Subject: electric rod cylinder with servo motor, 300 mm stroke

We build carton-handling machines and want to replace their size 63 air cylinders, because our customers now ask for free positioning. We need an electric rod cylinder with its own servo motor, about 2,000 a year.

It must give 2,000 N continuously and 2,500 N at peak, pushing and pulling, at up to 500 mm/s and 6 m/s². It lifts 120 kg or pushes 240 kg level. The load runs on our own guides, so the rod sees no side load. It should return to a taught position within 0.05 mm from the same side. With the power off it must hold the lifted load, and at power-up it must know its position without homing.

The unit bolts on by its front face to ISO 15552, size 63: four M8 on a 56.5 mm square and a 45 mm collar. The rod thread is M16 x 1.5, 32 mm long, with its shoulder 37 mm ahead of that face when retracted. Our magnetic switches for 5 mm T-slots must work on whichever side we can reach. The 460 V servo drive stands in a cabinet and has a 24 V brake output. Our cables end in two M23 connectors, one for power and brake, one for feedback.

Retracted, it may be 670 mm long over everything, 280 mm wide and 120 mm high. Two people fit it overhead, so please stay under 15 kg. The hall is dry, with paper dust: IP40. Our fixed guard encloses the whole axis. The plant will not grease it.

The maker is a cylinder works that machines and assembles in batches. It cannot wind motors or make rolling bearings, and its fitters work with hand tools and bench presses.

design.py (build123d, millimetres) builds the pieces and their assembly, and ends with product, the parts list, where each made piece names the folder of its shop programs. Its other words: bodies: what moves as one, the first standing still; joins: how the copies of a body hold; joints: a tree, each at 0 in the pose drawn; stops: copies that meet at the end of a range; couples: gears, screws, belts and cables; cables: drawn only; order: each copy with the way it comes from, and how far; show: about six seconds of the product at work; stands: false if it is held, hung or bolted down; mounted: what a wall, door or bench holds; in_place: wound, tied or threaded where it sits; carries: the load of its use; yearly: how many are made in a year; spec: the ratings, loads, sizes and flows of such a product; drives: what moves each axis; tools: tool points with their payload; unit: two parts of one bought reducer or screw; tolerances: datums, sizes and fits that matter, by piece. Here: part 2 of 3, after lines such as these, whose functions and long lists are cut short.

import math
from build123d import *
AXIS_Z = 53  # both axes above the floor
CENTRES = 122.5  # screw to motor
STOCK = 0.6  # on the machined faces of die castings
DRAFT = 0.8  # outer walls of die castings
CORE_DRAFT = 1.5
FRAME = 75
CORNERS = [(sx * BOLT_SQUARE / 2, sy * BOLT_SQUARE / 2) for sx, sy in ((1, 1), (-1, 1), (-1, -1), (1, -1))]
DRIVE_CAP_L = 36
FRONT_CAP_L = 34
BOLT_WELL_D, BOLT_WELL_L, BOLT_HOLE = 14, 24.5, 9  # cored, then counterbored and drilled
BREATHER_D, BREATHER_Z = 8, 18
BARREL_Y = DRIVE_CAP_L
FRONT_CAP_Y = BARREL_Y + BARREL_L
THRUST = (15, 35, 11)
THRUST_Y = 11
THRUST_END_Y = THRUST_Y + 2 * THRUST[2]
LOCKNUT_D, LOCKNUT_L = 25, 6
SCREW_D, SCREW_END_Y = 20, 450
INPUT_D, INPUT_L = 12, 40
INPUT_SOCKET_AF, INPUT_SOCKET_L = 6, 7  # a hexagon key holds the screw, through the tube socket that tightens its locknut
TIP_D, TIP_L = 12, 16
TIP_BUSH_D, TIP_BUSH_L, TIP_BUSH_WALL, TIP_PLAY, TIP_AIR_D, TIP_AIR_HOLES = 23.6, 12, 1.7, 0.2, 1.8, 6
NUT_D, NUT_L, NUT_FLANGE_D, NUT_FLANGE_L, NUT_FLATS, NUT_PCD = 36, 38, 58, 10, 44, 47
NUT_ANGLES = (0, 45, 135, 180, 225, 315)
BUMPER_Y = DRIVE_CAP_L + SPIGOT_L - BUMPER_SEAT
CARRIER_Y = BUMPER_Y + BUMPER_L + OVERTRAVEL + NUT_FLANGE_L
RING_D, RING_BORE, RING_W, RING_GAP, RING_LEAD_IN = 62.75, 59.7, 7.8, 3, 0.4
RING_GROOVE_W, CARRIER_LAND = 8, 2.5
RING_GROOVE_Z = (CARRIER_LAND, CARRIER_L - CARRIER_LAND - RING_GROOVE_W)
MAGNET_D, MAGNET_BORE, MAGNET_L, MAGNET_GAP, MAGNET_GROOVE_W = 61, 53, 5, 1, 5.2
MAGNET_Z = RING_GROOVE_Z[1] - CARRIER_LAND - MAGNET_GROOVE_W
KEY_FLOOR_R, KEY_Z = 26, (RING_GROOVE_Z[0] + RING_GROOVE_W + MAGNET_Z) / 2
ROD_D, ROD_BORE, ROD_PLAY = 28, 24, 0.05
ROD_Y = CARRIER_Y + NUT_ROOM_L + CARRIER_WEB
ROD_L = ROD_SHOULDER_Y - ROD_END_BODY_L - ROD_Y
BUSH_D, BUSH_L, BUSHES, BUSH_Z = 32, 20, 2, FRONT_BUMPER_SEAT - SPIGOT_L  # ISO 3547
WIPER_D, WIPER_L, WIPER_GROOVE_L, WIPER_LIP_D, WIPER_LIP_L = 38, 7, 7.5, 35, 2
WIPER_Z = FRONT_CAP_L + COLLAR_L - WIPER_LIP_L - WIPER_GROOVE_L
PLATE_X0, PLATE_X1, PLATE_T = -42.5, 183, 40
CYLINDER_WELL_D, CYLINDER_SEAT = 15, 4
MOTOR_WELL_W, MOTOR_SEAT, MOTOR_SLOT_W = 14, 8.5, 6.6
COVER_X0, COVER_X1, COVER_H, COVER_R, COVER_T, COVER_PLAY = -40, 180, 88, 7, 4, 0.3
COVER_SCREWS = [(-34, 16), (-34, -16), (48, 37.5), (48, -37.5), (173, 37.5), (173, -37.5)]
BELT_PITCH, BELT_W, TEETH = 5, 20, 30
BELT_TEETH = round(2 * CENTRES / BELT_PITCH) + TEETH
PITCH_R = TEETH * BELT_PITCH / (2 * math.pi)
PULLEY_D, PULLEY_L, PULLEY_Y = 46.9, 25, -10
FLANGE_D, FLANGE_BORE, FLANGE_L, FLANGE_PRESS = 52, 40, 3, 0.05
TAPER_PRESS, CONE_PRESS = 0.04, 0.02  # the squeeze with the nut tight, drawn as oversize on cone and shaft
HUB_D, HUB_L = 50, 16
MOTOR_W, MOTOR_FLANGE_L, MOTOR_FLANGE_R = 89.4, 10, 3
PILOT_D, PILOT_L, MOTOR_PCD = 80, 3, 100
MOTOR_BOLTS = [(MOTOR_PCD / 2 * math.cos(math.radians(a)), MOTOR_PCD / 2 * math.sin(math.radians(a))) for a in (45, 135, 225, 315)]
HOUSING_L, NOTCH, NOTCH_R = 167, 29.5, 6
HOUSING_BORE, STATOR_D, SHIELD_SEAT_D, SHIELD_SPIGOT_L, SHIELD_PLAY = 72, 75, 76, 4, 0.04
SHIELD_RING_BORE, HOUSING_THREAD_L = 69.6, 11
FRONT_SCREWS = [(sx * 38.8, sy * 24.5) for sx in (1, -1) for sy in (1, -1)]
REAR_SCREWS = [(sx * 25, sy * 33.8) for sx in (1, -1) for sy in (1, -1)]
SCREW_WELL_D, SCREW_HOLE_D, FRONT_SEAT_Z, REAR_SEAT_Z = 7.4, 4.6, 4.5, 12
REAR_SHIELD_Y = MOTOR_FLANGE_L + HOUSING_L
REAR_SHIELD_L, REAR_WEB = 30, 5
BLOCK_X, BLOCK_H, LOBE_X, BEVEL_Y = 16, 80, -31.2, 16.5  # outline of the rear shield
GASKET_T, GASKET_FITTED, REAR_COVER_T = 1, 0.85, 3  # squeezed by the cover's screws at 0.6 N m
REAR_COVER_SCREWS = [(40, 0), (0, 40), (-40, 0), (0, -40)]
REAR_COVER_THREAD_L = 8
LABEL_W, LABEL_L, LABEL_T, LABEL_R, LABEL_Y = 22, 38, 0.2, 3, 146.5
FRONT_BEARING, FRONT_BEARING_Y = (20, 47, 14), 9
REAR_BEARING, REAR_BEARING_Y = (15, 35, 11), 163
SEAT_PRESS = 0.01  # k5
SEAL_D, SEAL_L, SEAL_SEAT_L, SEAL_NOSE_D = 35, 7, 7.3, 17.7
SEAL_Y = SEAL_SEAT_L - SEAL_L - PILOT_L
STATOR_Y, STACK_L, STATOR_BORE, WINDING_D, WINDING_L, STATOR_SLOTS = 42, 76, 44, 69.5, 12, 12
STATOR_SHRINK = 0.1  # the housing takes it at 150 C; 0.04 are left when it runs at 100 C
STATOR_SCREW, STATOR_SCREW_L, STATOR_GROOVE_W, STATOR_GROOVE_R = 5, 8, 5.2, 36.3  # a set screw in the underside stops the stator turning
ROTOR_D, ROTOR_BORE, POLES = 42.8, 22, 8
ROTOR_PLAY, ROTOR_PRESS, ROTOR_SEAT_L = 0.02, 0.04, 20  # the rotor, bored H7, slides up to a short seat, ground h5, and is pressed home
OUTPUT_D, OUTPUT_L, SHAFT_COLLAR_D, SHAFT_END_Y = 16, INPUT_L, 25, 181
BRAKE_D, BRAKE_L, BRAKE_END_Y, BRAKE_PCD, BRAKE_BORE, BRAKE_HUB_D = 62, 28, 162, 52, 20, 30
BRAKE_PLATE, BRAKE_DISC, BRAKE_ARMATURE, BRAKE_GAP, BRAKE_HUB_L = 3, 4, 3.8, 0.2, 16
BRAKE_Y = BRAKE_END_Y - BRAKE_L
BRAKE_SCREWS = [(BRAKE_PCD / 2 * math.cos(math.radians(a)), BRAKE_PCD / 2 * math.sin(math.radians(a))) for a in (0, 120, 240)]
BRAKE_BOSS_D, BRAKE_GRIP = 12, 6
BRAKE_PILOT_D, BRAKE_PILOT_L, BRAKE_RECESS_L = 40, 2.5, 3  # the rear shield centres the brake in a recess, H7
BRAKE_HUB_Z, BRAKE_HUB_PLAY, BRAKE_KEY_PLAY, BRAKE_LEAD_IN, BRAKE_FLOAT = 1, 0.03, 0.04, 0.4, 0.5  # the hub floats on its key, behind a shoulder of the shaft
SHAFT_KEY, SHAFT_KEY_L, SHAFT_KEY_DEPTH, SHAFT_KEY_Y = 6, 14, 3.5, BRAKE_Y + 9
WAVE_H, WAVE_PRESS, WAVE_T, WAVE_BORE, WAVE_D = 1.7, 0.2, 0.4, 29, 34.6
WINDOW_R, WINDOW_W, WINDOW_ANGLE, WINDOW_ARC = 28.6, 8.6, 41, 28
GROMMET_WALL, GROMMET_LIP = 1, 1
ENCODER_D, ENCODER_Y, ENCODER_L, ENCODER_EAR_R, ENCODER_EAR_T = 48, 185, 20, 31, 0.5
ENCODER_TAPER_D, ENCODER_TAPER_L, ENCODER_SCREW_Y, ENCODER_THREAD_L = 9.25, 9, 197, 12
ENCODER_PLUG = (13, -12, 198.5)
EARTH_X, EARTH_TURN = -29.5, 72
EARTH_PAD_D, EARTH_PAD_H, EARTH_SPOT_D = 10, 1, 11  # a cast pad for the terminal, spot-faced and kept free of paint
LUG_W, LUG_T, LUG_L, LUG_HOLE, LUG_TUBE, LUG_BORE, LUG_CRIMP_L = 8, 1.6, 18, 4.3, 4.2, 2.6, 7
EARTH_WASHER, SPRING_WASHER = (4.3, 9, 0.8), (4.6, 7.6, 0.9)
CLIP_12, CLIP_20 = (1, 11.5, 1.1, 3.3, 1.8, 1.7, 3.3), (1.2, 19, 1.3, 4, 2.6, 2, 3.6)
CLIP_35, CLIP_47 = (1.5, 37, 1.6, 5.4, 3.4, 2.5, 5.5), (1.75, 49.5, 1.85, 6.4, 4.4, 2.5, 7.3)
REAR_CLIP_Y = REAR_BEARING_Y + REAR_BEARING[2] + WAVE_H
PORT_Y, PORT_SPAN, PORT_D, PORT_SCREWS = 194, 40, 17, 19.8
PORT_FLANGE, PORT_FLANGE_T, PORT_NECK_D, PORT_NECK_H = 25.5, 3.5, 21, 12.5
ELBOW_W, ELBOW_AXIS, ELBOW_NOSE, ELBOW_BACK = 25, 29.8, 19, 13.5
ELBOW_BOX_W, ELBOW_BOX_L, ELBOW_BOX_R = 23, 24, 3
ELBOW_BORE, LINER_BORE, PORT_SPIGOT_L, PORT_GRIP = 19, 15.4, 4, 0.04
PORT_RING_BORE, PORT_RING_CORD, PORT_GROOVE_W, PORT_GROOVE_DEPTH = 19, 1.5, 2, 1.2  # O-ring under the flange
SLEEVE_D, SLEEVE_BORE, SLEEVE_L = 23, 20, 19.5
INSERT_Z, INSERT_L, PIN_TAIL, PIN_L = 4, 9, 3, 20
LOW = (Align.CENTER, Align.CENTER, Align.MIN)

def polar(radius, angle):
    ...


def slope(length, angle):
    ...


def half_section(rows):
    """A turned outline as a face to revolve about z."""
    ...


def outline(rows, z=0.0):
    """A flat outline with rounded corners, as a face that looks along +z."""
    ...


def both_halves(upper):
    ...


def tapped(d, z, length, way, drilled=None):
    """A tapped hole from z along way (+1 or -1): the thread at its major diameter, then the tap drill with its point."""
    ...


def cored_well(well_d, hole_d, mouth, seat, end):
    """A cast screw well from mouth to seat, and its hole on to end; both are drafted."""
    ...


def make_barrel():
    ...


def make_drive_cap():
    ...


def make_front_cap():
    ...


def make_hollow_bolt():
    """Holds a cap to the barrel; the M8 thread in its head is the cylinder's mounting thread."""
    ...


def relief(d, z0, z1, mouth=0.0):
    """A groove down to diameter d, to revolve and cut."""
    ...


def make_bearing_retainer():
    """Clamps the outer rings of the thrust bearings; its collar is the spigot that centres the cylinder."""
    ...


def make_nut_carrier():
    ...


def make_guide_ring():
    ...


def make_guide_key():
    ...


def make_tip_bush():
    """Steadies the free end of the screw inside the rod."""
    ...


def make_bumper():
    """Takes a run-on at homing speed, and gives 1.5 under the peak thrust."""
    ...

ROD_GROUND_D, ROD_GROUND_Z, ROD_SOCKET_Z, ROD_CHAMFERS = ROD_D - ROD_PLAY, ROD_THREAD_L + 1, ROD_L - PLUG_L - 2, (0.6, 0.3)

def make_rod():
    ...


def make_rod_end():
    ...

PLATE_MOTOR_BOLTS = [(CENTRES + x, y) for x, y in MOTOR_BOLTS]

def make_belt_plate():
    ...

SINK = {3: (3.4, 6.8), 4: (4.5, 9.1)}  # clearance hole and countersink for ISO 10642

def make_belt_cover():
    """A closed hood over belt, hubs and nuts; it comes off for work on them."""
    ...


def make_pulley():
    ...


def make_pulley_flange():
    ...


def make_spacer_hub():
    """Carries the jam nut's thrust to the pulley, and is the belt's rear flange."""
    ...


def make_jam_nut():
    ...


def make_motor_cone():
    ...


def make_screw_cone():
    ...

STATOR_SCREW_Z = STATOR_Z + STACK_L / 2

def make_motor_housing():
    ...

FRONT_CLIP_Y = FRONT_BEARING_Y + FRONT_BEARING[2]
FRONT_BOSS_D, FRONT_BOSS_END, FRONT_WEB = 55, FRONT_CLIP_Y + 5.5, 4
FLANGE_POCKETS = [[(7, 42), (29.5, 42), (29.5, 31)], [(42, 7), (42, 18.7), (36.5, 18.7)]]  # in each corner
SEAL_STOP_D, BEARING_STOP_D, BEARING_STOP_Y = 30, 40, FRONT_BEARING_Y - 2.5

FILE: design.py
def front_shield_casting():
    parting, nose, end, ring = MOTOR_FLANGE_L + STOCK, -PILOT_L - STOCK, FRONT_BOSS_END + STOCK, MOTOR_FLANGE_L + SHIELD_SPIGOT_L + STOCK
    floor = MOTOR_FLANGE_L - FRONT_WEB + STOCK
    with BuildPart() as shield:
        with BuildSketch(Plane.XY.offset(parting)):
            RectangleRounded(MOTOR_W, MOTOR_W, MOTOR_FLANGE_R)
        extrude(amount=-parting - STOCK, taper=CORE_DRAFT)
        revolve(half_section([(0, nose), (PILOT_D + 0.8, nose), (PILOT_D + 1.2, -STOCK), (0, -STOCK)]), Axis.Z)
        revolve(half_section([(SHIELD_SEAT_D + 1.2, parting), (SHIELD_SEAT_D + 0.8, ring), (SHIELD_RING_BORE + 0.4, ring), (SHIELD_RING_BORE, parting + 0.7), (SHIELD_RING_BORE - 1.4, parting)]), Axis.Z)
        revolve(half_section([(0, parting), (FRONT_BOSS_D + 3, parting), (FRONT_BOSS_D + 1, parting + 1), (FRONT_BOSS_D, end), (0, end)]), Axis.Z)
        revolve(half_section([(SEAL_D + 7, nose), (PILOT_D - 5, nose), (PILOT_D - 6, floor, 1), (SEAL_D + 8, floor, 1)]), Axis.Z, mode=Mode.SUBTRACT)
        core = [(0, nose), (SEAL_D - 0.6, nose), (SEAL_D - 1.3, SEAL_Y + SEAL_L - STOCK), (SEAL_STOP_D - 0.8, SEAL_Y + SEAL_L - STOCK), (SEAL_STOP_D - 1.2, BEARING_STOP_Y + STOCK),
                (BEARING_STOP_D - 1.2, BEARING_STOP_Y + STOCK), (BEARING_STOP_D - 0.9, FRONT_BEARING_Y + STOCK), (FRONT_BEARING[1] - 1.6, FRONT_BEARING_Y + STOCK), (FRONT_BEARING[1] - 0.6, end), (0, end)]
        revolve(half_section(core), Axis.Z, mode=Mode.SUBTRACT)
        for sx, sy in ((1, 1), (-1, 1), (-1, -1), (1, -1)):
            for pocket in FLANGE_POCKETS:
                extrude(outline([(sx * x, sy * y, 1.5) for x, y in pocket], -STOCK), amount=floor + STOCK, taper=3, mode=Mode.SUBTRACT)
        with Locations(*FRONT_SCREWS):
            add(cored_well(SCREW_WELL_D, SCREW_HOLE_D, -STOCK, FRONT_SEAT_Z, parting), mode=Mode.SUBTRACT)
        with Locations(*[(x, y, -STOCK) for x, y in MOTOR_BOLTS]):  # cored for the tap drill
            Cone(2.3, 1.9, parting + STOCK, align=LOW, mode=Mode.SUBTRACT)
    return shield.part


FRONT_SHIELD_PILOT = [(PILOT_D - 3, -PILOT_L), (PILOT_D, -PILOT_L, 0.5), (PILOT_D, 0), (1.5 * MOTOR_W, 0)]
FRONT_SHIELD_SEAL = [(SEAL_D + 3, -PILOT_L), (SEAL_D, -PILOT_L, 0.5), (SEAL_D, SEAL_Y + SEAL_L), (SEAL_STOP_D, SEAL_Y + SEAL_L)]
FRONT_SHIELD_BORE = [(FRONT_BEARING[1] + 3, FRONT_BOSS_END), (FRONT_BEARING[1], FRONT_BOSS_END, 0.6), (FRONT_BEARING[1], FRONT_BEARING_Y), (BEARING_STOP_D, FRONT_BEARING_Y), (BEARING_STOP_D, BEARING_STOP_Y),
                     (SEAL_STOP_D, BEARING_STOP_Y), (SEAL_STOP_D, SEAL_Y + SEAL_L)]
SHIELD_SPIGOT_D = SHIELD_SEAT_D - SHIELD_PLAY
FRONT_SHIELD_SPIGOT = [(SHIELD_RING_BORE - 2, MOTOR_FLANGE_L + SHIELD_SPIGOT_L), (SHIELD_SPIGOT_D, MOTOR_FLANGE_L + SHIELD_SPIGOT_L, 0.5), (SHIELD_SPIGOT_D, MOTOR_FLANGE_L), (1.5 * MOTOR_W, MOTOR_FLANGE_L)]


def make_front_shield():
    with BuildPart() as shield:
        add(front_shield_casting())
        machined = [*FRONT_SHIELD_PILOT[::-1], *FRONT_SHIELD_SEAL, *FRONT_SHIELD_BORE[-2::-1], (FRONT_SHIELD_SPIGOT[0][0], FRONT_BOSS_END), *FRONT_SHIELD_SPIGOT]
        revolve(half_section(machined), Axis.Z, mode=Mode.INTERSECT)
        with Locations((0, 0, FRONT_CLIP_Y)):
            Cylinder(CLIP_47[1] / 2, CLIP_47[2], align=LOW, mode=Mode.SUBTRACT)
        with Locations(*MOTOR_BOLTS):
            Cylinder(3, MOTOR_FLANGE_L, align=LOW, mode=Mode.SUBTRACT)
    return shield.part


REAR_OUTLINE = both_halves([(MOTOR_W / 2, BLOCK_H / 2, 3), (BLOCK_X, BLOCK_H / 2, 1.5), (BLOCK_X, MOTOR_W / 2, 2), (LOBE_X, MOTOR_W / 2, 4), (LOBE_X, NOTCH, 2), (-MOTOR_W / 2, BEVEL_Y, 3)])
# the room for encoder and wires, inside the wall and its screw bosses
REAR_ROOM = both_halves([(37, 2.8, 2.5), (39.5, 4.5, 2), (39.5, 36.6, 2.5), (31.3, 36.6, 2.5), (31.3, 27.7, 5.5), (18.7, 27.7, 5.5), (18.7, 36.6, 2), (12.6, 36.6, 2), (12.6, 41.3, 2), (3.1, 41.3, 1.6), (3.1, 37, 2.5),
                         (-3.1, 37, 2.5), (-3.1, 41.3, 1.6), (-18.7, 41.3, 2.5), (-18.7, 27.7, 5.5), (-28, 27.7, 3), (-41.3, 15, 3), (-41.3, 3.1, 1.6), (-37, 3.1, 2.5)])
BRAKE_SEAT_Z = BRAKE_END_Y - REAR_SHIELD_Y
BRAKE_PILOT_Z = BRAKE_SEAT_Z - BRAKE_PILOT_L
REAR_BOSS_D, PORT_WALL = 43, 8
PORT_Z = PORT_Y - REAR_SHIELD_Y
PORT_HOLES = [(side * PORT_SPAN / 2 + a * PORT_SCREWS / 2, PORT_Z + b * PORT_SCREWS / 2) for side in (1, -1) for a in (1, -1) for b in (1, -1)]
ENCODER_EARS = [(0, ENCODER_EAR_R), (0, -ENCODER_EAR_R)]


def window_arc(middle=0):
    return Edge.make_three_point_arc(*[polar(WINDOW_R, middle + k * WINDOW_ARC / 2) for k in (-1, 0, 1)])


def rear_shield_casting():
    top, ring, seat, nose = REAR_SHIELD_L + STOCK, -SHIELD_SPIGOT_L - STOCK, BRAKE_SEAT_Z - STOCK, BRAKE_PILOT_Z - STOCK
    with BuildPart() as shield:
        with_stock = [(x + STOCK + 0.2 if x > BLOCK_X else x, y, r) for x, y, r in REAR_OUTLINE]  # the receptacles' face is milled
        extrude(outline(with_stock, -STOCK), amount=top + STOCK, taper=DRAFT)
        extrude(outline(REAR_ROOM, top), amount=REAR_WEB - top, taper=1.2, mode=Mode.SUBTRACT)
        fillet([edge for edge in shield.edges() if abs(edge.center().Z - REAR_WEB) < 0.01], 0.8)
        revolve(half_section([(SHIELD_SEAT_D + 1.2, -STOCK), (SHIELD_SEAT_D + 0.8, ring), (SHIELD_RING_BORE + 0.4, ring), (SHIELD_RING_BORE, -STOCK - 0.7), (SHIELD_RING_BORE - 1.4, -STOCK)]), Axis.Z)
        with Locations((0, 0, nose)):
            Cone(BRAKE_PILOT_D / 2 + STOCK, BRAKE_PILOT_D / 2 + STOCK + 0.2, seat - nose, align=LOW)
        with Locations((0, 0, seat)):
            Cone(REAR_BOSS_D / 2, REAR_BOSS_D / 2 + 0.5, -seat, align=LOW)
            with Locations(*BRAKE_SCREWS):
                Cone(BRAKE_BOSS_D / 2, BRAKE_BOSS_D / 2 + 0.5, -seat, align=LOW)
        with Locations((EARTH_X, 0, REAR_WEB)):
            Cone(EARTH_PAD_D / 2 + 0.3, EARTH_PAD_D / 2, EARTH_PAD_H + STOCK, align=LOW)
        revolve(half_section([(0, nose), (REAR_BEARING[1] - 1.7, nose), (REAR_BEARING[1] - 0.6, REAR_WEB), (0, REAR_WEB)]), Axis.Z, mode=Mode.SUBTRACT)
        with Locations(*BRAKE_SCREWS):
            add(cored_well(SCREW_WELL_D, SCREW_HOLE_D, REAR_WEB, BRAKE_SEAT_Z + BRAKE_GRIP, seat), mode=Mode.SUBTRACT)
        with Locations(*REAR_SCREWS):
            add(cored_well(SCREW_WELL_D, SCREW_HOLE_D, top, REAR_SEAT_Z, -STOCK), mode=Mode.SUBTRACT)
        with BuildSketch(Plane.XY.offset(REAR_WEB + 1)):  # windows for the leads
            for side in (1, -1):
                SlotArc(window_arc(side * WINDOW_ANGLE), WINDOW_W + 0.5)
        extrude(amount=-REAR_WEB - 2 - STOCK, taper=2.5, mode=Mode.SUBTRACT)
    return shield.part


REAR_SHIELD_SPIGOT = [(SHIELD_RING_BORE - 2, -SHIELD_SPIGOT_L), (SHIELD_SPIGOT_D, -SHIELD_SPIGOT_L, 0.5), (SHIELD_SPIGOT_D, 0), (1.5 * MOTOR_W, 0)]
REAR_SHIELD_PILOT = [(BRAKE_PILOT_D - 2, BRAKE_PILOT_Z), (BRAKE_PILOT_D - SHIELD_PLAY, BRAKE_PILOT_Z, 0.6), (BRAKE_PILOT_D - SHIELD_PLAY, BRAKE_SEAT_Z), (REAR_SHIELD_SPIGOT[0][0], BRAKE_SEAT_Z)]
REAR_SHIELD_BORE = [(REAR_BEARING[1] + 2.5, BRAKE_PILOT_Z), (REAR_BEARING[1], BRAKE_PILOT_Z, 0.8), (REAR_BEARING[1], REAR_WEB + 0.5)]


def make_rear_shield():
    with BuildPart() as shield:
        add(rear_shield_casting())
        machined = [*REAR_SHIELD_SPIGOT[::-1], *REAR_SHIELD_PILOT[::-1], *REAR_SHIELD_BORE, (REAR_BEARING[1], REAR_SHIELD_L), (1.5 * MOTOR_W, REAR_SHIELD_L)]
        revolve(half_section(machined), Axis.Z, mode=Mode.INTERSECT)
        with Locations((0, 0, REAR_CLIP_Y - REAR_SHIELD_Y)):
            Cylinder(CLIP_35[1] / 2, CLIP_35[2], align=LOW, mode=Mode.SUBTRACT)
        split(bisect_by=Plane.YZ.offset(MOTOR_W / 2), keep=Keep.BOTTOM)
        with BuildSketch(Plane.YZ.offset(MOTOR_W / 2)):
            with Locations((PORT_SPAN / 2, PORT_Z), (-PORT_SPAN / 2, PORT_Z)):
                Circle(PORT_D / 2)
            with Locations(*PORT_HOLES):
                Circle(1.5)
        extrude(amount=-PORT_WALL, mode=Mode.SUBTRACT)
        with Locations(*REAR_COVER_SCREWS):
            add(tapped(3, REAR_SHIELD_L, REAR_COVER_THREAD_L, -1), mode=Mode.SUBTRACT)
        with BuildSketch(Plane.XY.offset(REAR_WEB)):
            with Locations(*ENCODER_EARS):
                Circle(1.5)
        extrude(amount=-REAR_WEB - STOCK, mode=Mode.SUBTRACT)
        with Locations((EARTH_X, 0, REAR_WEB + EARTH_PAD_H + STOCK)):
            CounterBoreHole(2, EARTH_SPOT_D / 2, STOCK, REAR_WEB + EARTH_PAD_H + 2 * STOCK)
    return shield.part


GROMMET_WAIST_L = REAR_WEB + STOCK


def make_lead_grommet():
    """Keeps the leads off the edges of a window in the rear shield."""
    with BuildPart() as grommet:
        with BuildSketch():
            SlotArc(window_arc(), WINDOW_W)
        extrude(amount=GROMMET_WAIST_L)
        with BuildSketch(Plane.XY.offset(-GROMMET_WALL), Plane.XY.offset(GROMMET_WAIST_L)):
            SlotArc(window_arc(), WINDOW_W + 2 * GROMMET_LIP)
        extrude(amount=GROMMET_WALL)
        with BuildSketch(Plane.XY.offset(-GROMMET_WALL)):
            SlotArc(window_arc(), WINDOW_W - 2 * GROMMET_WALL)
        extrude(amount=GROMMET_WAIST_L + 2 * GROMMET_WALL, mode=Mode.SUBTRACT)
    return grommet.part


def rear_cover_outline():
    with BuildSketch() as cover:
        add(outline(REAR_OUTLINE))
        offset(amount=-0.3)
    return cover.sketch


def make_rear_cover():
    with BuildPart() as cover:
        extrude(rear_cover_outline(), amount=REAR_COVER_T)
        with Locations(*[(x, y, REAR_COVER_T) for x, y in REAR_COVER_SCREWS]):
            CounterSinkHole(SINK[3][0] / 2, SINK[3][1] / 2, counter_sink_angle=90)
    return cover.part


GASKET_OUTSIDE = [(x - math.copysign(0.4, x), y - math.copysign(0.4, y), r) for x, y, r in REAR_OUTLINE]
GASKET_INSIDE = both_halves([(35.2, 4, 3), (39.5, 8, 3), (39.5, 36.3, 2.5), (12.3, 36.3, 2), (12.3, 41, 1.5), (4.8, 41, 1.5), (4.8, 35.2, 3.5), (-4.8, 35.2, 3.5), (-4.8, 41, 1.5), (-18.7, 41, 2.5), (-18.7, 27.7, 5.5),
                             (-28, 27.7, 3), (-41, 15, 3), (-41, 4.8, 1.5), (-35.2, 4.8, 3.5)])
GASKET_HOLE_D = SINK[3][0]


def make_cover_gasket():
    with BuildPart() as gasket:
        with BuildSketch():
            add(outline(GASKET_OUTSIDE))
            add(outline(GASKET_INSIDE), mode=Mode.SUBTRACT)
            with Locations(*REAR_COVER_SCREWS):
                Circle(GASKET_HOLE_D / 2, mode=Mode.SUBTRACT)
        extrude(amount=GASKET_T)
    return gasket.part


ROTOR_END_Y, ROTOR_SEAT_Y, HUB_STOP_Y = STATOR_Y + STACK_L, STATOR_Y + ROTOR_SEAT_L, BRAKE_Y + BRAKE_HUB_Z - BRAKE_FLOAT
SHAFT_FRONT = [(0, -OUTPUT_L), (OUTPUT_D + CONE_PRESS, -OUTPUT_L, 1), (OUTPUT_D + CONE_PRESS, -PILOT_L - 2), (SEAL_NOSE_D, -PILOT_L - 2), (FRONT_BEARING[0] + SEAT_PRESS, -PILOT_L + 0.5),
               (FRONT_BEARING[0] + SEAT_PRESS, FRONT_CLIP_Y), (SHAFT_COLLAR_D, FRONT_CLIP_Y, 0.3), (SHAFT_COLLAR_D, STATOR_Y)]
SHAFT_REAR = [(0, SHAFT_END_Y), (REAR_BEARING[0] - 0.4, SHAFT_END_Y, 0.5), (REAR_BEARING[0] - 0.4, REAR_CLIP_Y), (REAR_BEARING[0] + SEAT_PRESS, REAR_CLIP_Y - 1), (REAR_BEARING[0] + SEAT_PRESS, REAR_BEARING_Y),
              (BRAKE_BORE - BRAKE_HUB_PLAY, REAR_BEARING_Y, 0.8), (BRAKE_BORE - BRAKE_HUB_PLAY, HUB_STOP_Y), (ROTOR_BORE - ROTOR_PLAY, HUB_STOP_Y, 0.3), (ROTOR_BORE - ROTOR_PLAY, ROTOR_SEAT_Y + 0.5),
              (ROTOR_BORE + ROTOR_PRESS, ROTOR_SEAT_Y), (ROTOR_BORE + ROTOR_PRESS, STATOR_Y), (SHAFT_COLLAR_D, STATOR_Y)]
SHAFT_GROOVE = (CLIP_20[1], FRONT_BEARING_Y - CLIP_20[2], FRONT_BEARING_Y)
ENCODER_TIP_D, ENCODER_TIP_Y = ENCODER_TAPER_D - ENCODER_TAPER_L / 3, SHAFT_END_Y - ENCODER_TAPER_L
TAPER_ROOM_D, TAPER_FLOOR_Y = 6, ENCODER_TIP_Y - 2
SHAFT_TAPER = [(ENCODER_TAPER_D, SHAFT_END_Y), (TAPER_ROOM_D, SHAFT_END_Y - 3 * (ENCODER_TAPER_D - TAPER_ROOM_D))]


def make_motor_shaft():
    with BuildPart() as shaft:
        revolve(half_section([*SHAFT_FRONT, *SHAFT_REAR[-2::-1]]), Axis.Z)
        revolve(relief(*SHAFT_GROOVE), Axis.Z, mode=Mode.SUBTRACT)
        # a 1:3 taper for the encoder, and the thread of its central screw
        revolve(half_section([(0, SHAFT_END_Y), *SHAFT_TAPER, (TAPER_ROOM_D, TAPER_FLOOR_Y), (0, TAPER_FLOOR_Y - slope(TAPER_ROOM_D / 2, 20))]), Axis.Z, mode=Mode.SUBTRACT)
        add(tapped(4, TAPER_FLOOR_Y, ENCODER_THREAD_L, -1), mode=Mode.SUBTRACT)
        with BuildSketch(Plane.XZ.offset(SHAFT_KEY_DEPTH - BRAKE_BORE / 2)):
            with Locations((0, SHAFT_KEY_Y)):
                SlotOverall(SHAFT_KEY_L, SHAFT_KEY, rotation=90)
        extrude(amount=-SHAFT_KEY, mode=Mode.SUBTRACT)
    return shaft.part


def make_label():
    with BuildPart() as label:
        with BuildSketch():
            RectangleRounded(LABEL_W, LABEL_L, LABEL_R)
        extrude(amount=LABEL_T)
    return label.part


# ======================================================================== bought parts
def sleeve(bore, outside, length, outer=0.0, inner=0.0):
    with BuildPart() as part:
        revolve(half_section([(bore, 0, inner), (outside, 0, outer), (outside, length, outer), (bore, length, inner)]), Axis.Z)
    return part.part


def socket_screw(d, length, countersunk=False):
    """ISO 4762, or ISO 10642 if countersunk."""
    head, key = {3: (5.5, 2.5), 4: (7, 3), 6: (10, 5), 8: (13, 6)}[d]
    tip = [(0, -length), (d, -length, min(0.12 * d, 0.6))]
    with BuildPart() as screw:
        if countersunk:
            revolve(half_section([*tip, (d, -0.62 * d), (2.24 * d, 0), (0, 0)]), Axis.Z)
        else:
            revolve(half_section([*tip, (d, 0), (head, 0), (head, d, 0.09 * d), (0, d)]), Axis.Z)
        with BuildSketch(Plane.XY.offset(0 if countersunk else d)):
            RegularPolygon((key - 0.5 * countersunk) / 2, 6, major_radius=False)
        extrude(amount=-(0.44 if countersunk else 0.55) * d, mode=Mode.SUBTRACT)
    return screw.part


def set_screw(d, length):
    """ISO 4026."""
    with BuildPart() as screw:
        revolve(half_section([(0, -length), (d, -length, 0.15 * d), (d, 0, 0.08 * d), (0, 0)]), Axis.Z)
        with BuildSketch():
            RegularPolygon(d / 4, 6, major_radius=False)
        extrude(amount=-0.6 * d, mode=Mode.SUBTRACT)
    return screw.part


def make_spring_washer():
    _, outside, thick = SPRING_WASHER
    with BuildPart() as washer:  # pressed flat; 1.8 high when free
        add(sleeve(*SPRING_WASHER))
        with Locations(Location((outside / 2, 0, thick / 2), (30, 0, 0))):
            Box(outside / 2, 0.3, 4 * thick, mode=Mode.SUBTRACT)
    return washer.part


def bearing_inner(size):
    bore, outside, width = size
    return sleeve(bore, bore + 0.32 * (outside - bore), width, inner=0.3)


def bearing_outer(size):
    bore, outside, width = size
    return sleeve(bore + 0.34 * (outside - bore), outside, width, 0.3)


def shaft_circlip(size):
    thick, groove, _, lug, width, hole, gap = size
    inner, across = groove / 2, gap / 2 + hole
    with BuildPart() as clip:
        with BuildSketch():
            with Locations((0, 0.2 * width)):
                Circle(inner + 0.8 * width)
            with Locations((-across, -0.6 * inner), (across, -0.6 * inner)):
                Rectangle(2 * hole, inner + lug, align=(Align.CENTER, Align.MAX))
            Circle(inner + lug, mode=Mode.INTERSECT)
            Circle(inner, mode=Mode.SUBTRACT)
            Rectangle(gap, inner + 2 * lug, align=(Align.CENTER, Align.MAX), mode=Mode.SUBTRACT)
            down = math.sqrt((inner + lug - hole) ** 2 - across**2)
            with Locations((-across, -down), (across, -down)):
                Circle(hole / 2, mode=Mode.SUBTRACT)
        extrude(amount=thick)
    return clip.part


def bore_circlip(size):
    thick, groove, _, lug, width, hole, gap = size
    outer, across = groove / 2, gap / 2 + hole
    with BuildPart() as clip:
        with BuildSketch():
            Circle(outer + width)
            with Locations((0, -0.2 * width)):
                Circle(outer - 0.8 * width, mode=Mode.SUBTRACT)
            with Locations((0, lug - outer + 0.8)):
                Rectangle(gap + 4 * hole, 2 * lug, align=(Align.CENTER, Align.MAX))
            Circle(outer, mode=Mode.INTERSECT)
            Rectangle(gap, 2 * outer, align=(Align.CENTER, Align.MAX), mode=Mode.SUBTRACT)
            with Locations(*[(side * across, lug / 2 - outer + 1.2) for side in (-1, 1)]):
                Circle(hole / 2, mode=Mode.SUBTRACT)
        extrude(amount=thick)
    return clip.part


JOURNAL_THREAD_Y = (1, THRUST_Y - 1)
TIP_CLIP_Y = SCREW_END_Y + TIP_BUSH_L + TIP_PLAY


def make_ball_screw():
    journal = THRUST[0]
    with BuildPart() as screw:  # its ends are machined to order; the ball track is drawn at its major diameter
        revolve(half_section([(0, -INPUT_L), (INPUT_D + CONE_PRESS, -INPUT_L, 0.8), (INPUT_D + CONE_PRESS, JOURNAL_THREAD_Y[0]), (journal, JOURNAL_THREAD_Y[0], 0.7), (journal, THRUST_END_Y), (SCREW_D, THRUST_END_Y, 0.3),
                              (SCREW_D, SCREW_END_Y, 1.5), (TIP_D, SCREW_END_Y), (TIP_D, SCREW_END_Y + TIP_L, 0.6), (0, SCREW_END_Y + TIP_L)]), Axis.Z)
        revolve(relief(journal - 1.4, JOURNAL_THREAD_Y[1], JOURNAL_THREAD_Y[1] + 1.5), Axis.Z, mode=Mode.SUBTRACT)
        revolve(relief(CLIP_12[1], TIP_CLIP_Y, TIP_CLIP_Y + CLIP_12[2]), Axis.Z, mode=Mode.SUBTRACT)
        with BuildSketch(Plane.XY.offset(-INPUT_L)):
            RegularPolygon(INPUT_SOCKET_AF / 2, 6, major_radius=False)
        extrude(amount=INPUT_SOCKET_L, mode=Mode.SUBTRACT)
    return screw.part


def make_ball_nut():
    with BuildPart() as nut:
        with BuildSketch():
            Circle(NUT_FLANGE_D / 2)
            Rectangle(NUT_FLANGE_D, NUT_FLATS, mode=Mode.INTERSECT)
            with Locations(*[polar(NUT_PCD / 2, angle) for angle in NUT_ANGLES]):
                Circle(3.3, mode=Mode.SUBTRACT)
        extrude(amount=-NUT_FLANGE_L)
        revolve(half_section([(0, 0), (NUT_D - 0.03, 0), (NUT_D - 0.03, NUT_L, 0.8), (0, NUT_L)]), Axis.Z)
        Cylinder(SCREW_D / 2, 4 * NUT_L, mode=Mode.SUBTRACT)
        with Locations((0, 0, -NUT_FLANGE_L), (0, 0, NUT_L)):  # seats of the wipers
            Cylinder(SCREW_D / 2 + 4, 2, mode=Mode.SUBTRACT)
    return nut.part


def make_locknut():
    with BuildPart() as nut:
        revolve(half_section([(THRUST[0], 0), (LOCKNUT_D, 0, 0.4), (LOCKNUT_D, LOCKNUT_L - 1.2), (21, LOCKNUT_L - 0.3), (21, LOCKNUT_L), (THRUST[0], LOCKNUT_L)]), Axis.Z)
        with PolarLocations(LOCKNUT_D / 2, 4):
            Box(3.6, 4, 2 * LOCKNUT_L, mode=Mode.SUBTRACT)
    return nut.part


def make_rod_bush():
    with BuildPart() as bush:
        revolve(half_section([(ROD_D, 0, 0.3), (BUSH_D, 0, 0.5), (BUSH_D, BUSH_L, 0.5), (ROD_D, BUSH_L, 0.3)]), Axis.Z)
        Box(0.3, BUSH_D, BUSH_L, align=(Align.CENTER, Align.MAX, Align.MIN), mode=Mode.SUBTRACT)
    return bush.part


def make_rod_wiper():
    rod = ROD_GROUND_D
    with BuildPart() as wiper:  # a sealing lip toward the barrel, a wiping lip outward; drawn as fitted, squeezed from 6.2 to 5
        revolve(half_section([(rod + 1.2, 0), (rod + 3, 0), (rod + 5, 3), (WIPER_D - 3, 0), (WIPER_D - 1, 0), (WIPER_D, 1.2), (WIPER_D, WIPER_L), (rod + 4.5, WIPER_L), (rod + 1.5, WIPER_L + 3),
                              (rod, WIPER_L + 3), (rod + 1, WIPER_L), (rod + 0.6, 3.5), (rod, 1.2)]), Axis.Z)
    return wiper.part


def make_breather():
    with BuildPart() as plug:
        revolve(half_section([(0, 1.2), (BREATHER_D + 2, 1.2, 0.4), (BREATHER_D + 2, 0), (BREATHER_D + 0.08, 0), (BREATHER_D + 0.08, -3.5, 0.4), (BREATHER_D - 3, -3.5), (BREATHER_D - 3, -0.5), (0, -0.5)]), Axis.Z)
    return plug.part


def make_magnet():
    with BuildPart() as magnet:  # split, so that it opens over the carrier; the gap lies midway between two T-slots
        add(sleeve(MAGNET_BORE, MAGNET_D, MAGNET_L))
        Box(MAGNET_D, MAGNET_GAP, MAGNET_L, align=(Align.MIN, Align.CENTER, Align.MIN), mode=Mode.SUBTRACT)
    return magnet.part


def belt_point(along, out):
    """The point so far along the pitch line, clockwise from the top of the screw's pulley, and so far outside it."""
    bow, radius = math.pi * PITCH_R, PITCH_R + out
    if along < CENTRES:
        return along, radius
    if along < CENTRES + bow:
        x, y = polar(radius, 90 - math.degrees((along - CENTRES) / PITCH_R))
        return CENTRES + x, y
    if along < 2 * CENTRES + bow:
        return 2 * CENTRES + bow - along, -radius
    return polar(radius, 270 - math.degrees((along - 2 * CENTRES - bow) / PITCH_R))


def make_belt():
    land = PULLEY_D / 2 - PITCH_R + 0.02
    tooth = [(-1.325, land), (-0.888, land - 1.2), (0.888, land - 1.2), (1.325, land)]
    with BuildPart() as belt:
        with BuildSketch():
            with Locations((CENTRES / 2, 0)):
                SlotCenterToCenter(CENTRES, 2 * (PITCH_R + land + 1))
            Polygon(*[belt_point((k + 0.5) * BELT_PITCH + u, out) for k in range(BELT_TEETH) for u, out in tooth][::-1], align=None, mode=Mode.SUBTRACT)
        extrude(amount=BELT_W)
    return belt.part


def make_stator_stack():
    with BuildPart() as stack:
        add(sleeve(STATOR_BORE, STATOR_D + STATOR_SHRINK, STACK_L, 0.4))
        with PolarLocations(STATOR_BORE / 2, STATOR_SLOTS):
            Box(2.4, 2, STACK_L, align=LOW, mode=Mode.SUBTRACT)
        with Locations((0, STATOR_GROOVE_R)):  # the locating groove in its back
            Box(STATOR_GROOVE_W, STATOR_GROOVE_W, STACK_L, align=(Align.CENTER, Align.MIN, Align.MIN), mode=Mode.SUBTRACT)
    return stack.part


def make_end_winding():
    with BuildPart() as winding:
        revolve(half_section([(STATOR_BORE + 3, 0), (WINDING_D, 0), (WINDING_D, WINDING_L, 1), (STATOR_BORE + 3, WINDING_L, 3)]), Axis.Z)
        with Locations((0, 0, WINDING_L / 2)):
            with PolarLocations((WINDING_D + STATOR_BORE) / 4, STATOR_SLOTS):  # between the coils
                Box(WINDING_D / 4, 0.8, WINDING_L, align=LOW, mode=Mode.SUBTRACT)
    return winding.part


def make_thermal_switch():
    with BuildPart() as switch:
        Box(5, 8, 2, align=LOW)
        fillet(switch.edges().filter_by(Axis.Z), 1.5)
    return switch.part


def make_magnet_rotor():
    with BuildPart() as rotor:
        revolve(half_section([(ROTOR_BORE, 0, 0.5), (ROTOR_D, 0), (ROTOR_D, STACK_L), (ROTOR_BORE, STACK_L, 0.5)]), Axis.Z)
        with PolarLocations(ROTOR_D / 2, POLES):  # between the magnets
            Box(6, 1.5, STACK_L, align=LOW, mode=Mode.SUBTRACT)
    return rotor.part


BRAKE_COIL_Z = BRAKE_PLATE + BRAKE_DISC + BRAKE_ARMATURE + BRAKE_GAP
BRAKE_SLEEVE_R, BRAKE_SLEEVE_D, BRAKE_THREAD_L = 28, 5, 9


def make_brake_body():
    """Coil body with its springs, and the fixed friction plate on three sleeves."""
    with BuildPart() as body:
        recess = [(BRAKE_PILOT_D, BRAKE_L, BRAKE_LEAD_IN), (BRAKE_PILOT_D, BRAKE_L - BRAKE_RECESS_L), (BRAKE_HUB_D + 1, BRAKE_L - BRAKE_RECESS_L)]
        revolve(half_section([(BRAKE_HUB_D + 1, BRAKE_COIL_Z), (BRAKE_D, BRAKE_COIL_Z), (BRAKE_D, BRAKE_L, 0.6), *recess]), Axis.Z)
        add(sleeve(BRAKE_HUB_D + 1, BRAKE_D, BRAKE_PLATE))
        with PolarLocations(BRAKE_SLEEVE_R, 3, 60):
            Cylinder(BRAKE_SLEEVE_D / 2, BRAKE_COIL_Z, align=LOW)
        with Locations(*BRAKE_SCREWS):
            add(tapped(4, BRAKE_L, BRAKE_THREAD_L, -1), mode=Mode.SUBTRACT)
    return body.part


def make_brake_armature():
    with BuildPart() as armature:
        add(sleeve(BRAKE_HUB_D + 1, BRAKE_D - 1, BRAKE_ARMATURE))
        with PolarLocations(BRAKE_SLEEVE_R, 3, 60):
            Cylinder(BRAKE_SLEEVE_D / 2 + 0.2, 3 * BRAKE_ARMATURE, mode=Mode.SUBTRACT)
    return armature.part


def make_brake_disc():
    with BuildPart() as disc:
        with Locations((0, 0, BRAKE_HUB_Z)):
            add(sleeve(BRAKE_BORE, BRAKE_HUB_D, BRAKE_HUB_L, inner=BRAKE_LEAD_IN))
        with Locations((0, 0, BRAKE_PLATE)):
            add(sleeve(BRAKE_HUB_D, 2 * BRAKE_SLEEVE_R - BRAKE_SLEEVE_D - 1, BRAKE_DISC))
        Box(SHAFT_KEY + BRAKE_KEY_PLAY, BRAKE_BORE / 2 + 2.8, BRAKE_L, align=(Align.CENTER, Align.MIN, Align.MIN), mode=Mode.SUBTRACT)
    return disc.part


def make_shaft_key():
    with BuildPart() as key:
        with BuildSketch():
            SlotOverall(SHAFT_KEY_L, SHAFT_KEY)
        extrude(amount=SHAFT_KEY)
        chamfer(key.edges().group_by(Axis.Z)[0] + key.edges().group_by(Axis.Z)[-1], 0.3)
    return key.part


def make_shaft_seal():
    shaft = FRONT_BEARING[0]
    with BuildPart() as seal:
        revolve(half_section([(SEAL_D - 1, 0), (SEAL_D, 0.7), (SEAL_D, SEAL_L - 0.7), (SEAL_D - 1, SEAL_L), (SEAL_D - 3.6, SEAL_L), (SEAL_D - 4.2, 2), (shaft + 4.2, 2), (shaft + 3.5, 3), (shaft + 5, 5.6),
                              (shaft + 4.2, 6.6), (shaft + 3.2, 6.6), (shaft, 5), (shaft + 2.9, 2), (shaft + 3.1, 0)]), Axis.Z)
    return seal.part


def make_wave_spring():
    wave = (WAVE_H + WAVE_PRESS - WAVE_T) / 2
    rims = [Edge.make_spline([(*polar(d / 2, a), wave + wave * math.cos(math.radians(3 * a))) for a in range(0, 360, 10)], periodic=True) for d in (WAVE_BORE, WAVE_D)]
    with BuildPart() as spring:  # 3.8 high when free; it presses on the bearing's outer ring
        extrude(Face.make_surface_from_curves(*rims), amount=WAVE_T, dir=(0, 0, 1))
    return spring.part


PLUG_BOX = (9, 10, 7)


def make_encoder_body():
    seat = REAR_SHIELD_Y + REAR_WEB - ENCODER_Y
    x, y, z = ENCODER_PLUG[0], -ENCODER_PLUG[1], ENCODER_PLUG[2] - ENCODER_Y
    with BuildPart() as body:
        add(sleeve(12.4, ENCODER_D, ENCODER_L, 0.6))
        with Locations((0, 0, seat)):  # the spring plate that stops the body turning
            add(sleeve(40, 41, -seat))
        with BuildSketch(Plane.XY.offset(seat)):
            SlotCenterToCenter(2 * ENCODER_EAR_R, 7, rotation=90)
            Circle(22)
            Circle(20, mode=Mode.SUBTRACT)
            with Locations(*ENCODER_EARS):
                Circle(1.6, mode=Mode.SUBTRACT)
        extrude(amount=ENCODER_EAR_T)
        with Locations((x, y, z - PLUG_BOX[2] / 2)):  # keyed socket, and the cable's way out
            Box(PLUG_BOX[0], PLUG_BOX[1], ENCODER_L, align=LOW, mode=Mode.SUBTRACT)
            Box(ENCODER_D, 7, ENCODER_L, align=(Align.MIN, Align.CENTER, Align.MIN), mode=Mode.SUBTRACT)
            with Locations((-PLUG_BOX[0] / 2, 0)):
                Box(2, 2, ENCODER_L, align=LOW, mode=Mode.SUBTRACT)
    return body.part


def make_encoder_shaft():
    rows = [(4.3, ENCODER_TIP_Y), (ENCODER_TIP_D, ENCODER_TIP_Y), (ENCODER_TAPER_D, SHAFT_END_Y), (ENCODER_TAPER_D, SHAFT_END_Y + 2), (12, SHAFT_END_Y + 2), (12, ENCODER_Y + ENCODER_L - 1),
            (7.6, ENCODER_Y + ENCODER_L - 1), (7.6, ENCODER_SCREW_Y), (4.3, ENCODER_SCREW_Y)]
    with BuildPart() as shaft:
        revolve(half_section([(d, y - ENCODER_Y) for d, y in rows]), Axis.Z)
    return shaft.part


def make_encoder_plug():
    with BuildPart() as plug:
        Box(PLUG_BOX[0], PLUG_BOX[1] + PORT_GRIP, PLUG_BOX[2])
        with Locations((-PLUG_BOX[0] / 2, 0)):
            Box(1.8, 1.8, PLUG_BOX[2])
    return plug.part

def make_earth_terminal():
    crimp = LUG_L - LUG_W / 2 - LUG_CRIMP_L
    with BuildPart() as terminal:
        with BuildSketch():
            Circle(LUG_W / 2)
            Polygon((0, -LUG_W / 2), (LUG_W / 2, -LUG_W / 2), (crimp + 1, -1), (crimp + 1, 1), (LUG_W / 2, LUG_W / 2), (0, LUG_W / 2), align=None)
            Circle(LUG_HOLE / 2, mode=Mode.SUBTRACT)
        extrude(amount=LUG_T)
        with BuildSketch(Plane.YZ.offset(crimp)):
            with Locations((0, LUG_TUBE / 2 + 0.05)):
                Circle(LUG_TUBE / 2)
                Circle(LUG_BORE / 2, mode=Mode.SUBTRACT)
        extrude(amount=LUG_CRIMP_L)
    return terminal.part


def make_port_flange():
    with BuildPart() as flange:
        with BuildSketch():
            RectangleRounded(PORT_FLANGE, PORT_FLANGE, 2.8)
            with GridLocations(PORT_SCREWS, PORT_SCREWS, 2, 2):
                Circle(1.6, mode=Mode.SUBTRACT)
        extrude(amount=PORT_FLANGE_T)
        Cylinder(PORT_NECK_D / 2, PORT_NECK_H, align=LOW)
        Cylinder((ELBOW_BORE + PORT_GRIP) / 2, PORT_NECK_H + PORT_SPIGOT_L, align=LOW)
        Cylinder(PORT_D / 2, PORT_NECK_H + PORT_SPIGOT_L, align=LOW, mode=Mode.SUBTRACT)
        add(sleeve(PORT_RING_BORE, PORT_RING_BORE + 2 * PORT_GROOVE_W, PORT_GROOVE_DEPTH), mode=Mode.SUBTRACT)
    return flange.part


def make_port_ring():
    with BuildPart() as ring:
        Torus((PORT_RING_BORE + PORT_RING_CORD) / 2, PORT_RING_CORD / 2)
    return ring.part


def make_port_liner():
    """Keeps the leads off the edges of the port."""
    with BuildPart() as liner:
        revolve(half_section([(LINER_BORE, -PORT_WALL), (PORT_D - 0.3, -PORT_WALL, 0.3), (PORT_D - 0.3, 0), (PORT_D + PORT_GRIP, 0.5), (PORT_D + PORT_GRIP, PORT_NECK_H), (LINER_BORE, PORT_NECK_H)]), Axis.Z)
    return liner.part


def make_port_elbow():
    """Swivels on the flange's neck; its mouth looks along x."""
    with BuildPart() as elbow:
        with BuildSketch(Plane.XY.offset(PORT_NECK_H)):
            Circle(ELBOW_W / 2 - 0.3)
        extrude(amount=ELBOW_AXIS - PORT_NECK_H)
        with BuildSketch(Plane.YZ.offset(-ELBOW_BACK)):  # its back is a box
            with Locations((0, PORT_NECK_H)):
                RectangleRounded(ELBOW_BOX_W, ELBOW_AXIS + ELBOW_W / 2 + 0.2 - PORT_NECK_H, ELBOW_BOX_R, align=(Align.CENTER, Align.MIN))
        extrude(amount=ELBOW_BOX_L)
        with BuildSketch(Plane.YZ):
            with Locations((0, ELBOW_AXIS)):
                Circle(ELBOW_W / 2)
        extrude(amount=ELBOW_NOSE)
        Cylinder(ELBOW_BORE / 2, ELBOW_AXIS, align=LOW, mode=Mode.SUBTRACT)
        with BuildSketch(Plane.YZ.offset(-ELBOW_BORE / 2 - 1)):
            with Locations((0, ELBOW_AXIS)):
                Circle(SLEEVE_BORE / 2)
        extrude(amount=2 * ELBOW_NOSE, mode=Mode.SUBTRACT)
    return elbow.part


def make_port_sleeve():
    with BuildPart() as shell:  # M23 x 1 for the cable's coupling nut
        revolve(half_section([(PORT_D + 1, -PORT_SPIGOT_L), (SLEEVE_BORE + PORT_GRIP, -PORT_SPIGOT_L, 0.3), (SLEEVE_BORE + PORT_GRIP, 0), (ELBOW_W, 0), (ELBOW_W, 4, 0.4), (SLEEVE_D - 1.5, 4), (SLEEVE_D - 1.5, 6),
                              (SLEEVE_D, 6), (SLEEVE_D, SLEEVE_L, 0.6), (SLEEVE_BORE, SLEEVE_L), (SLEEVE_BORE, INSERT_Z), (PORT_D + 1, INSERT_Z)]), Axis.Z)
    return shell.part


def port_insert(big, small):
    with BuildPart() as insert:
        revolve(half_section([(0, 0), (SLEEVE_BORE + PORT_GRIP, 0, 0.3), (SLEEVE_BORE + PORT_GRIP, SLEEVE_L - INSERT_Z - 0.5), (SLEEVE_BORE - 2.4, SLEEVE_L - INSERT_Z - 0.5), (SLEEVE_BORE - 2.4, INSERT_L), (0, INSERT_L)]), Axis.Z)
        with Locations((0, SLEEVE_BORE / 2 - 1.4, 0)):  # the key
            Box(1.6, 1.6, SLEEVE_L - INSERT_Z - 0.5, align=LOW)
        for pins, d in ((big, 2), (small, 1)):
            for pin in pins:
                with Locations(polar(*pin)):
                    Cylinder((d - PORT_GRIP) / 2, INSERT_L, align=LOW, mode=Mode.SUBTRACT)
    return insert.part


def contact_pin(d):
    with BuildPart() as pin:
        Cylinder(d / 2, PIN_L - PIN_TAIL + 1, align=LOW)
        fillet(pin.edges().group_by(Axis.Z)[-1], 0.4 * d)
    return pin.part


# ======================================================================== places
def ahead(x, y, dx=0.0, dy=0.0, turn=0.0):
    """On the axis at x, with z along the rod; the piece's y points down."""
    return Pos(x, y, AXIS_Z) * Rot(-90, 0, 0) * Pos(dx, dy, 0) * Rot(0, 0, turn)


def back(x, y, dx=0.0, dy=0.0, turn=0.0):
    """On the axis at x, with z against the rod; the piece's y points up."""
    return Pos(x, y, AXIS_Z) * Rot(90, 0, 0) * Pos(dx, dy, 0) * Rot(0, 0, turn)


def in_key_pocket(side):
    """On the carrier's underside (1) or top (-1), with x along the rod."""
    return ahead(0, CARRIER_Y) * Location(Plane(origin=(0, side * KEY_FLOOR_R, KEY_Z), x_dir=(0, 0, 1), z_dir=(0, side, 0)))


def on_port(side):
    """On the motor's outer side, at the upper (1) or lower (-1) receptacle."""
    return Location(Plane(origin=(CENTRES + MOTOR_W / 2, PORT_Y, AXIS_Z + side * PORT_SPAN / 2), x_dir=(0, -1, 0), z_dir=(1, 0, 0)))


MOUTH_X, MOUTH_Y = MOTOR_W / 2 + ELBOW_AXIS, PORT_Y - ELBOW_NOSE
PIN_Y = MOUTH_Y - INSERT_Z + PIN_TAIL


def in_mouth(side, y, pin=(0, 0)):
    u, v = polar(*pin)
    return back(CENTRES, y, MOUTH_X + u, side * PORT_SPAN / 2 + v)


AXES = (0, CENTRES)
PULLEY_TURN = (180 / TEETH, 0)  # the teeth mesh with the belt
NUT_TURN = (36, 11)
REAR_COVER_Y = REAR_SHIELD_Y + REAR_SHIELD_L + GASKET_FITTED
REAR_FLOOR_Y = REAR_SHIELD_Y + REAR_WEB
EARTH_Y = REAR_FLOOR_Y + EARTH_PAD_H
WINDING_END_Y = ROTOR_END_Y + WINDING_L
SWITCH_ANGLE = 45

if __name__ == "__main__":
    hollow_bolt, bumper, guide_ring, guide_key = make_hollow_bolt(), make_bumper(), make_guide_ring(), make_guide_key()
    pulley, pulley_flange, spacer_hub, jam_nut = make_pulley(), make_pulley_flange(), make_spacer_hub(), make_jam_nut()
    thrust_inner, thrust_outer, end_winding = bearing_inner(THRUST), bearing_outer(THRUST), make_end_winding()
    port_flange, port_liner, port_elbow, port_sleeve, big_pin, small_pin = make_port_flange(), make_port_liner(), make_port_elbow(), make_port_sleeve(), contact_pin(2), contact_pin(1)
    rod_bush, lead_grommet, port_ring = make_rod_bush(), make_lead_grommet(), make_port_ring()
    m8x20, m6x20, m4x20, m4x12, m3x8, m3x6 = [socket_screw(*size) for size in ((8, 20), (6, 20), (4, 20), (4, 12), (3, 8), (3, 6))]
    m4x12_sunk, m3x10_sunk, m4x14, m6_washer = socket_screw(4, 12, True), socket_screw(3, 10, True), socket_screw(4, 14), sleeve(6.4, 12, 1.6)
    assembly = Compound(children=[
        back(0, 0) * make_belt_plate(),  # Belt plate-1
        ahead(0, 0) * make_drive_cap(),  # Drive cap-1
        ahead(0, BARREL_Y) * make_barrel(),  # Barrel-1
        ahead(0, FRONT_CAP_Y) * make_front_cap(),  # Front cap-1
        *[back(0, BOLT_WELL_L, x, y) * hollow_bolt for x, y in CORNERS],  # Hollow bolt
        *[ahead(0, FRONT_CAP_Y + FRONT_CAP_L - BOLT_WELL_L, x, y) * hollow_bolt for x, y in CORNERS],  # Hollow bolt
        *[ahead(0, THRUST_Y + k * THRUST[2]) * thrust_outer for k in (0, 1)],  # Thrust bearing outer
        *[ahead(0, THRUST_Y + k * THRUST[2]) * thrust_inner for k in (0, 1)],  # Thrust bearing inner
        ahead(0, 0) * make_bearing_retainer(),  # Bearing retainer-1
        ahead(0, THRUST_Y - LOCKNUT_L) * make_locknut(),  # Locknut-1
        Pos(0, BREATHER_Z, AXIS_Z - FRAME / 2 + slope(DRIVE_CAP_L + STOCK - BREATHER_Z - BREATHER_D / 2 - 1, DRAFT)) * Rot(180, 0, 0) * make_breather(),  # Breather-1
        ahead(0, BUMPER_Y) * bumper,  # Bumper-1
        back(0, FRONT_CAP_Y + BUSH_Z) * bumper,  # Bumper-2
        *[ahead(0, FRONT_CAP_Y + BUSH_Z + k * BUSH_L, turn=90) * rod_bush for k in range(BUSHES)],  # Rod bush
        ahead(0, FRONT_CAP_Y + WIPER_Z) * make_rod_wiper(),  # Rod wiper-1
        ahead(0, 0) * make_ball_screw(),  # Ball screw-1
        ahead(0, SCREW_END_Y) * make_tip_bush(),  # Tip bush-1
        ahead(0, TIP_CLIP_Y) * shaft_circlip(CLIP_12),  # Tip circlip-1
        ahead(0, CARRIER_Y) * make_ball_nut(),  # Ball nut-1
        ahead(0, CARRIER_Y) * make_nut_carrier(),  # Nut carrier-1
        *[back(0, CARRIER_Y - NUT_FLANGE_L, *polar(NUT_PCD / 2, angle)) * m6x20 for angle in NUT_ANGLES],  # Nut screw
        *[ahead(0, CARRIER_Y + z + (RING_GROOVE_W - RING_W) / 2) * guide_ring for z in RING_GROOVE_Z],  # Guide ring
        *[in_key_pocket(side) * guide_key for side in (1, -1)],  # Guide key
        ahead(0, CARRIER_Y + MAGNET_Z + (MAGNET_GROOVE_W - MAGNET_L) / 2) * make_magnet(),  # Switch magnet-1
        ahead(0, ROD_Y) * make_rod(),  # Rod-1
        ahead(0, ROD_Y + ROD_L) * make_rod_end(),  # Rod end-1
        *[back(0, -CYLINDER_SEAT, x, y) * m8x20 for x, y in CORNERS],  # Cylinder screw
        back(0, PULLEY_Y) * make_screw_cone(),  # Screw cone-1
        back(CENTRES, PULLEY_Y) * make_motor_cone(),  # Motor cone-1
        *[back(x, PULLEY_Y, turn=turn) * pulley for x, turn in zip(AXES, PULLEY_TURN)],  # Pulley
        *[back(x, PULLEY_Y) * pulley_flange for x in AXES],  # Pulley flange
        back(0, PULLEY_Y - (PULLEY_L + FLANGE_L - BELT_W) / 2) * make_belt(),  # Toothed belt-1
        *[back(x, PULLEY_Y - PULLEY_L) * spacer_hub for x in AXES],  # Spacer hub
        *[back(x, PULLEY_Y - PULLEY_L - HUB_L, turn=turn) * jam_nut for x, turn in zip(AXES, NUT_TURN)],  # Jam nut
        back(0, COVER_T - PLATE_T) * make_belt_cover(),  # Belt cover-1
        *[back(0, -PLATE_T + 0.07, x, y) * m4x12_sunk for x, y in COVER_SCREWS],  # Belt cover screw
        *[back(0, -MOTOR_SEAT, x, y) * m6_washer for x, y in PLATE_MOTOR_BOLTS],  # Motor washer
        *[back(0, -MOTOR_SEAT - 1.6, x, y) * m6x20 for x, y in PLATE_MOTOR_BOLTS],  # Motor screw
        ahead(CENTRES, 0) * make_front_shield(),  # Front shield-1
        ahead(CENTRES, MOTOR_FLANGE_L) * make_motor_housing(),  # Motor housing-1
        ahead(CENTRES, REAR_SHIELD_Y) * make_rear_shield(),  # Rear shield-1
        *[ahead(CENTRES, REAR_FLOOR_Y - GROMMET_WAIST_L, turn=side * WINDOW_ANGLE) * lead_grommet for side in (1, -1)],  # Lead grommet
        ahead(CENTRES, REAR_COVER_Y - (GASKET_T + GASKET_FITTED) / 2) * make_cover_gasket(),  # Cover gasket-1
        ahead(CENTRES, REAR_COVER_Y) * make_rear_cover(),  # Rear cover-1
        Pos(CENTRES, LABEL_Y, AXIS_Z + MOTOR_W / 2) * make_label(),  # Label-1
        *[back(CENTRES, FRONT_SEAT_Z, x, y) * m4x14 for x, y in FRONT_SCREWS],  # Front shield screw
        *[ahead(CENTRES, REAR_SHIELD_Y + REAR_SEAT_Z, x, y) * m4x20 for x, y in REAR_SCREWS],  # Rear shield screw
        *[ahead(CENTRES, REAR_COVER_Y + REAR_COVER_T - 0.04, x, y) * m3x10_sunk for x, y in REAR_COVER_SCREWS],  # Rear cover screw
        ahead(CENTRES, STATOR_Y) * make_stator_stack(),  # Stator stack-1
        Pos(CENTRES, MOTOR_FLANGE_L + STATOR_SCREW_Z, AXIS_Z - STATOR_GROOVE_R - STATOR_SCREW_L) * Rot(180, 0, 0) * set_screw(STATOR_SCREW, STATOR_SCREW_L),  # Stator screw-1
        back(CENTRES, STATOR_Y) * end_winding,  # End winding-1
        ahead(CENTRES, ROTOR_END_Y) * end_winding,  # End winding-2
        ahead(CENTRES, WINDING_END_Y, *polar(30, SWITCH_ANGLE), turn=SWITCH_ANGLE) * make_thermal_switch(),  # Thermal switch-1
        ahead(CENTRES, 0) * make_motor_shaft(),  # Motor shaft-1
        ahead(CENTRES, STATOR_Y) * make_magnet_rotor(),  # Magnet rotor-1
        ahead(CENTRES, FRONT_BEARING_Y) * bearing_outer(FRONT_BEARING),  # Front bearing outer-1
        ahead(CENTRES, FRONT_BEARING_Y) * bearing_inner(FRONT_BEARING),  # Front bearing inner-1
        ahead(CENTRES, FRONT_CLIP_Y) * bore_circlip(CLIP_47),  # Front bore circlip-1
        back(CENTRES, FRONT_BEARING_Y) * shaft_circlip(CLIP_20),  # Shaft circlip-1
        ahead(CENTRES, SEAL_Y) * make_shaft_seal(),  # Shaft seal-1
        ahead(CENTRES, REAR_BEARING_Y) * bearing_outer(REAR_BEARING),  # Rear bearing outer-1
        ahead(CENTRES, REAR_BEARING_Y) * bearing_inner(REAR_BEARING),  # Rear bearing inner-1
        ahead(CENTRES, REAR_CLIP_Y - WAVE_H - WAVE_PRESS, turn=90) * make_wave_spring(),  # Wave spring-1
        ahead(CENTRES, REAR_CLIP_Y) * bore_circlip(CLIP_35),  # Rear bore circlip-1
        ahead(CENTRES, SHAFT_KEY_Y) * Location(Plane(origin=(0, BRAKE_BORE / 2 - SHAFT_KEY_DEPTH, 0), x_dir=(0, 0, 1), z_dir=(0, 1, 0))) * make_shaft_key(),  # Brake key-1
        ahead(CENTRES, BRAKE_Y) * make_brake_body(),  # Brake body-1
        ahead(CENTRES, BRAKE_Y + BRAKE_PLATE + BRAKE_DISC) * make_brake_armature(),  # Brake armature-1
        ahead(CENTRES, BRAKE_Y) * make_brake_disc(),  # Brake disc-1
        *[ahead(CENTRES, BRAKE_END_Y + BRAKE_GRIP, x, y) * m4x12 for x, y in BRAKE_SCREWS],  # Brake screw
        ahead(CENTRES, ENCODER_Y) * make_encoder_body(),  # Encoder body-1
        ahead(CENTRES, ENCODER_Y) * make_encoder_shaft(),  # Encoder shaft-1
        ahead(CENTRES, ENCODER_SCREW_Y) * socket_screw(4, 35),  # Encoder centre screw-1
        *[ahead(CENTRES, REAR_FLOOR_Y + ENCODER_EAR_T, x, y) * m3x6 for x, y in ENCODER_EARS],  # Encoder screw
        ahead(CENTRES, ENCODER_PLUG[2], ENCODER_PLUG[0], -ENCODER_PLUG[1]) * make_encoder_plug(),  # Encoder plug-1
        ahead(CENTRES, EARTH_Y, EARTH_X, 0, turn=-EARTH_TURN) * make_earth_terminal(),  # Earth terminal-1
        ahead(CENTRES, EARTH_Y + LUG_T, EARTH_X, 0) * sleeve(*EARTH_WASHER),  # Earth washer-1
        ahead(CENTRES, EARTH_Y + LUG_T + EARTH_WASHER[2], EARTH_X, 0) * make_spring_washer(),  # Earth spring washer-1
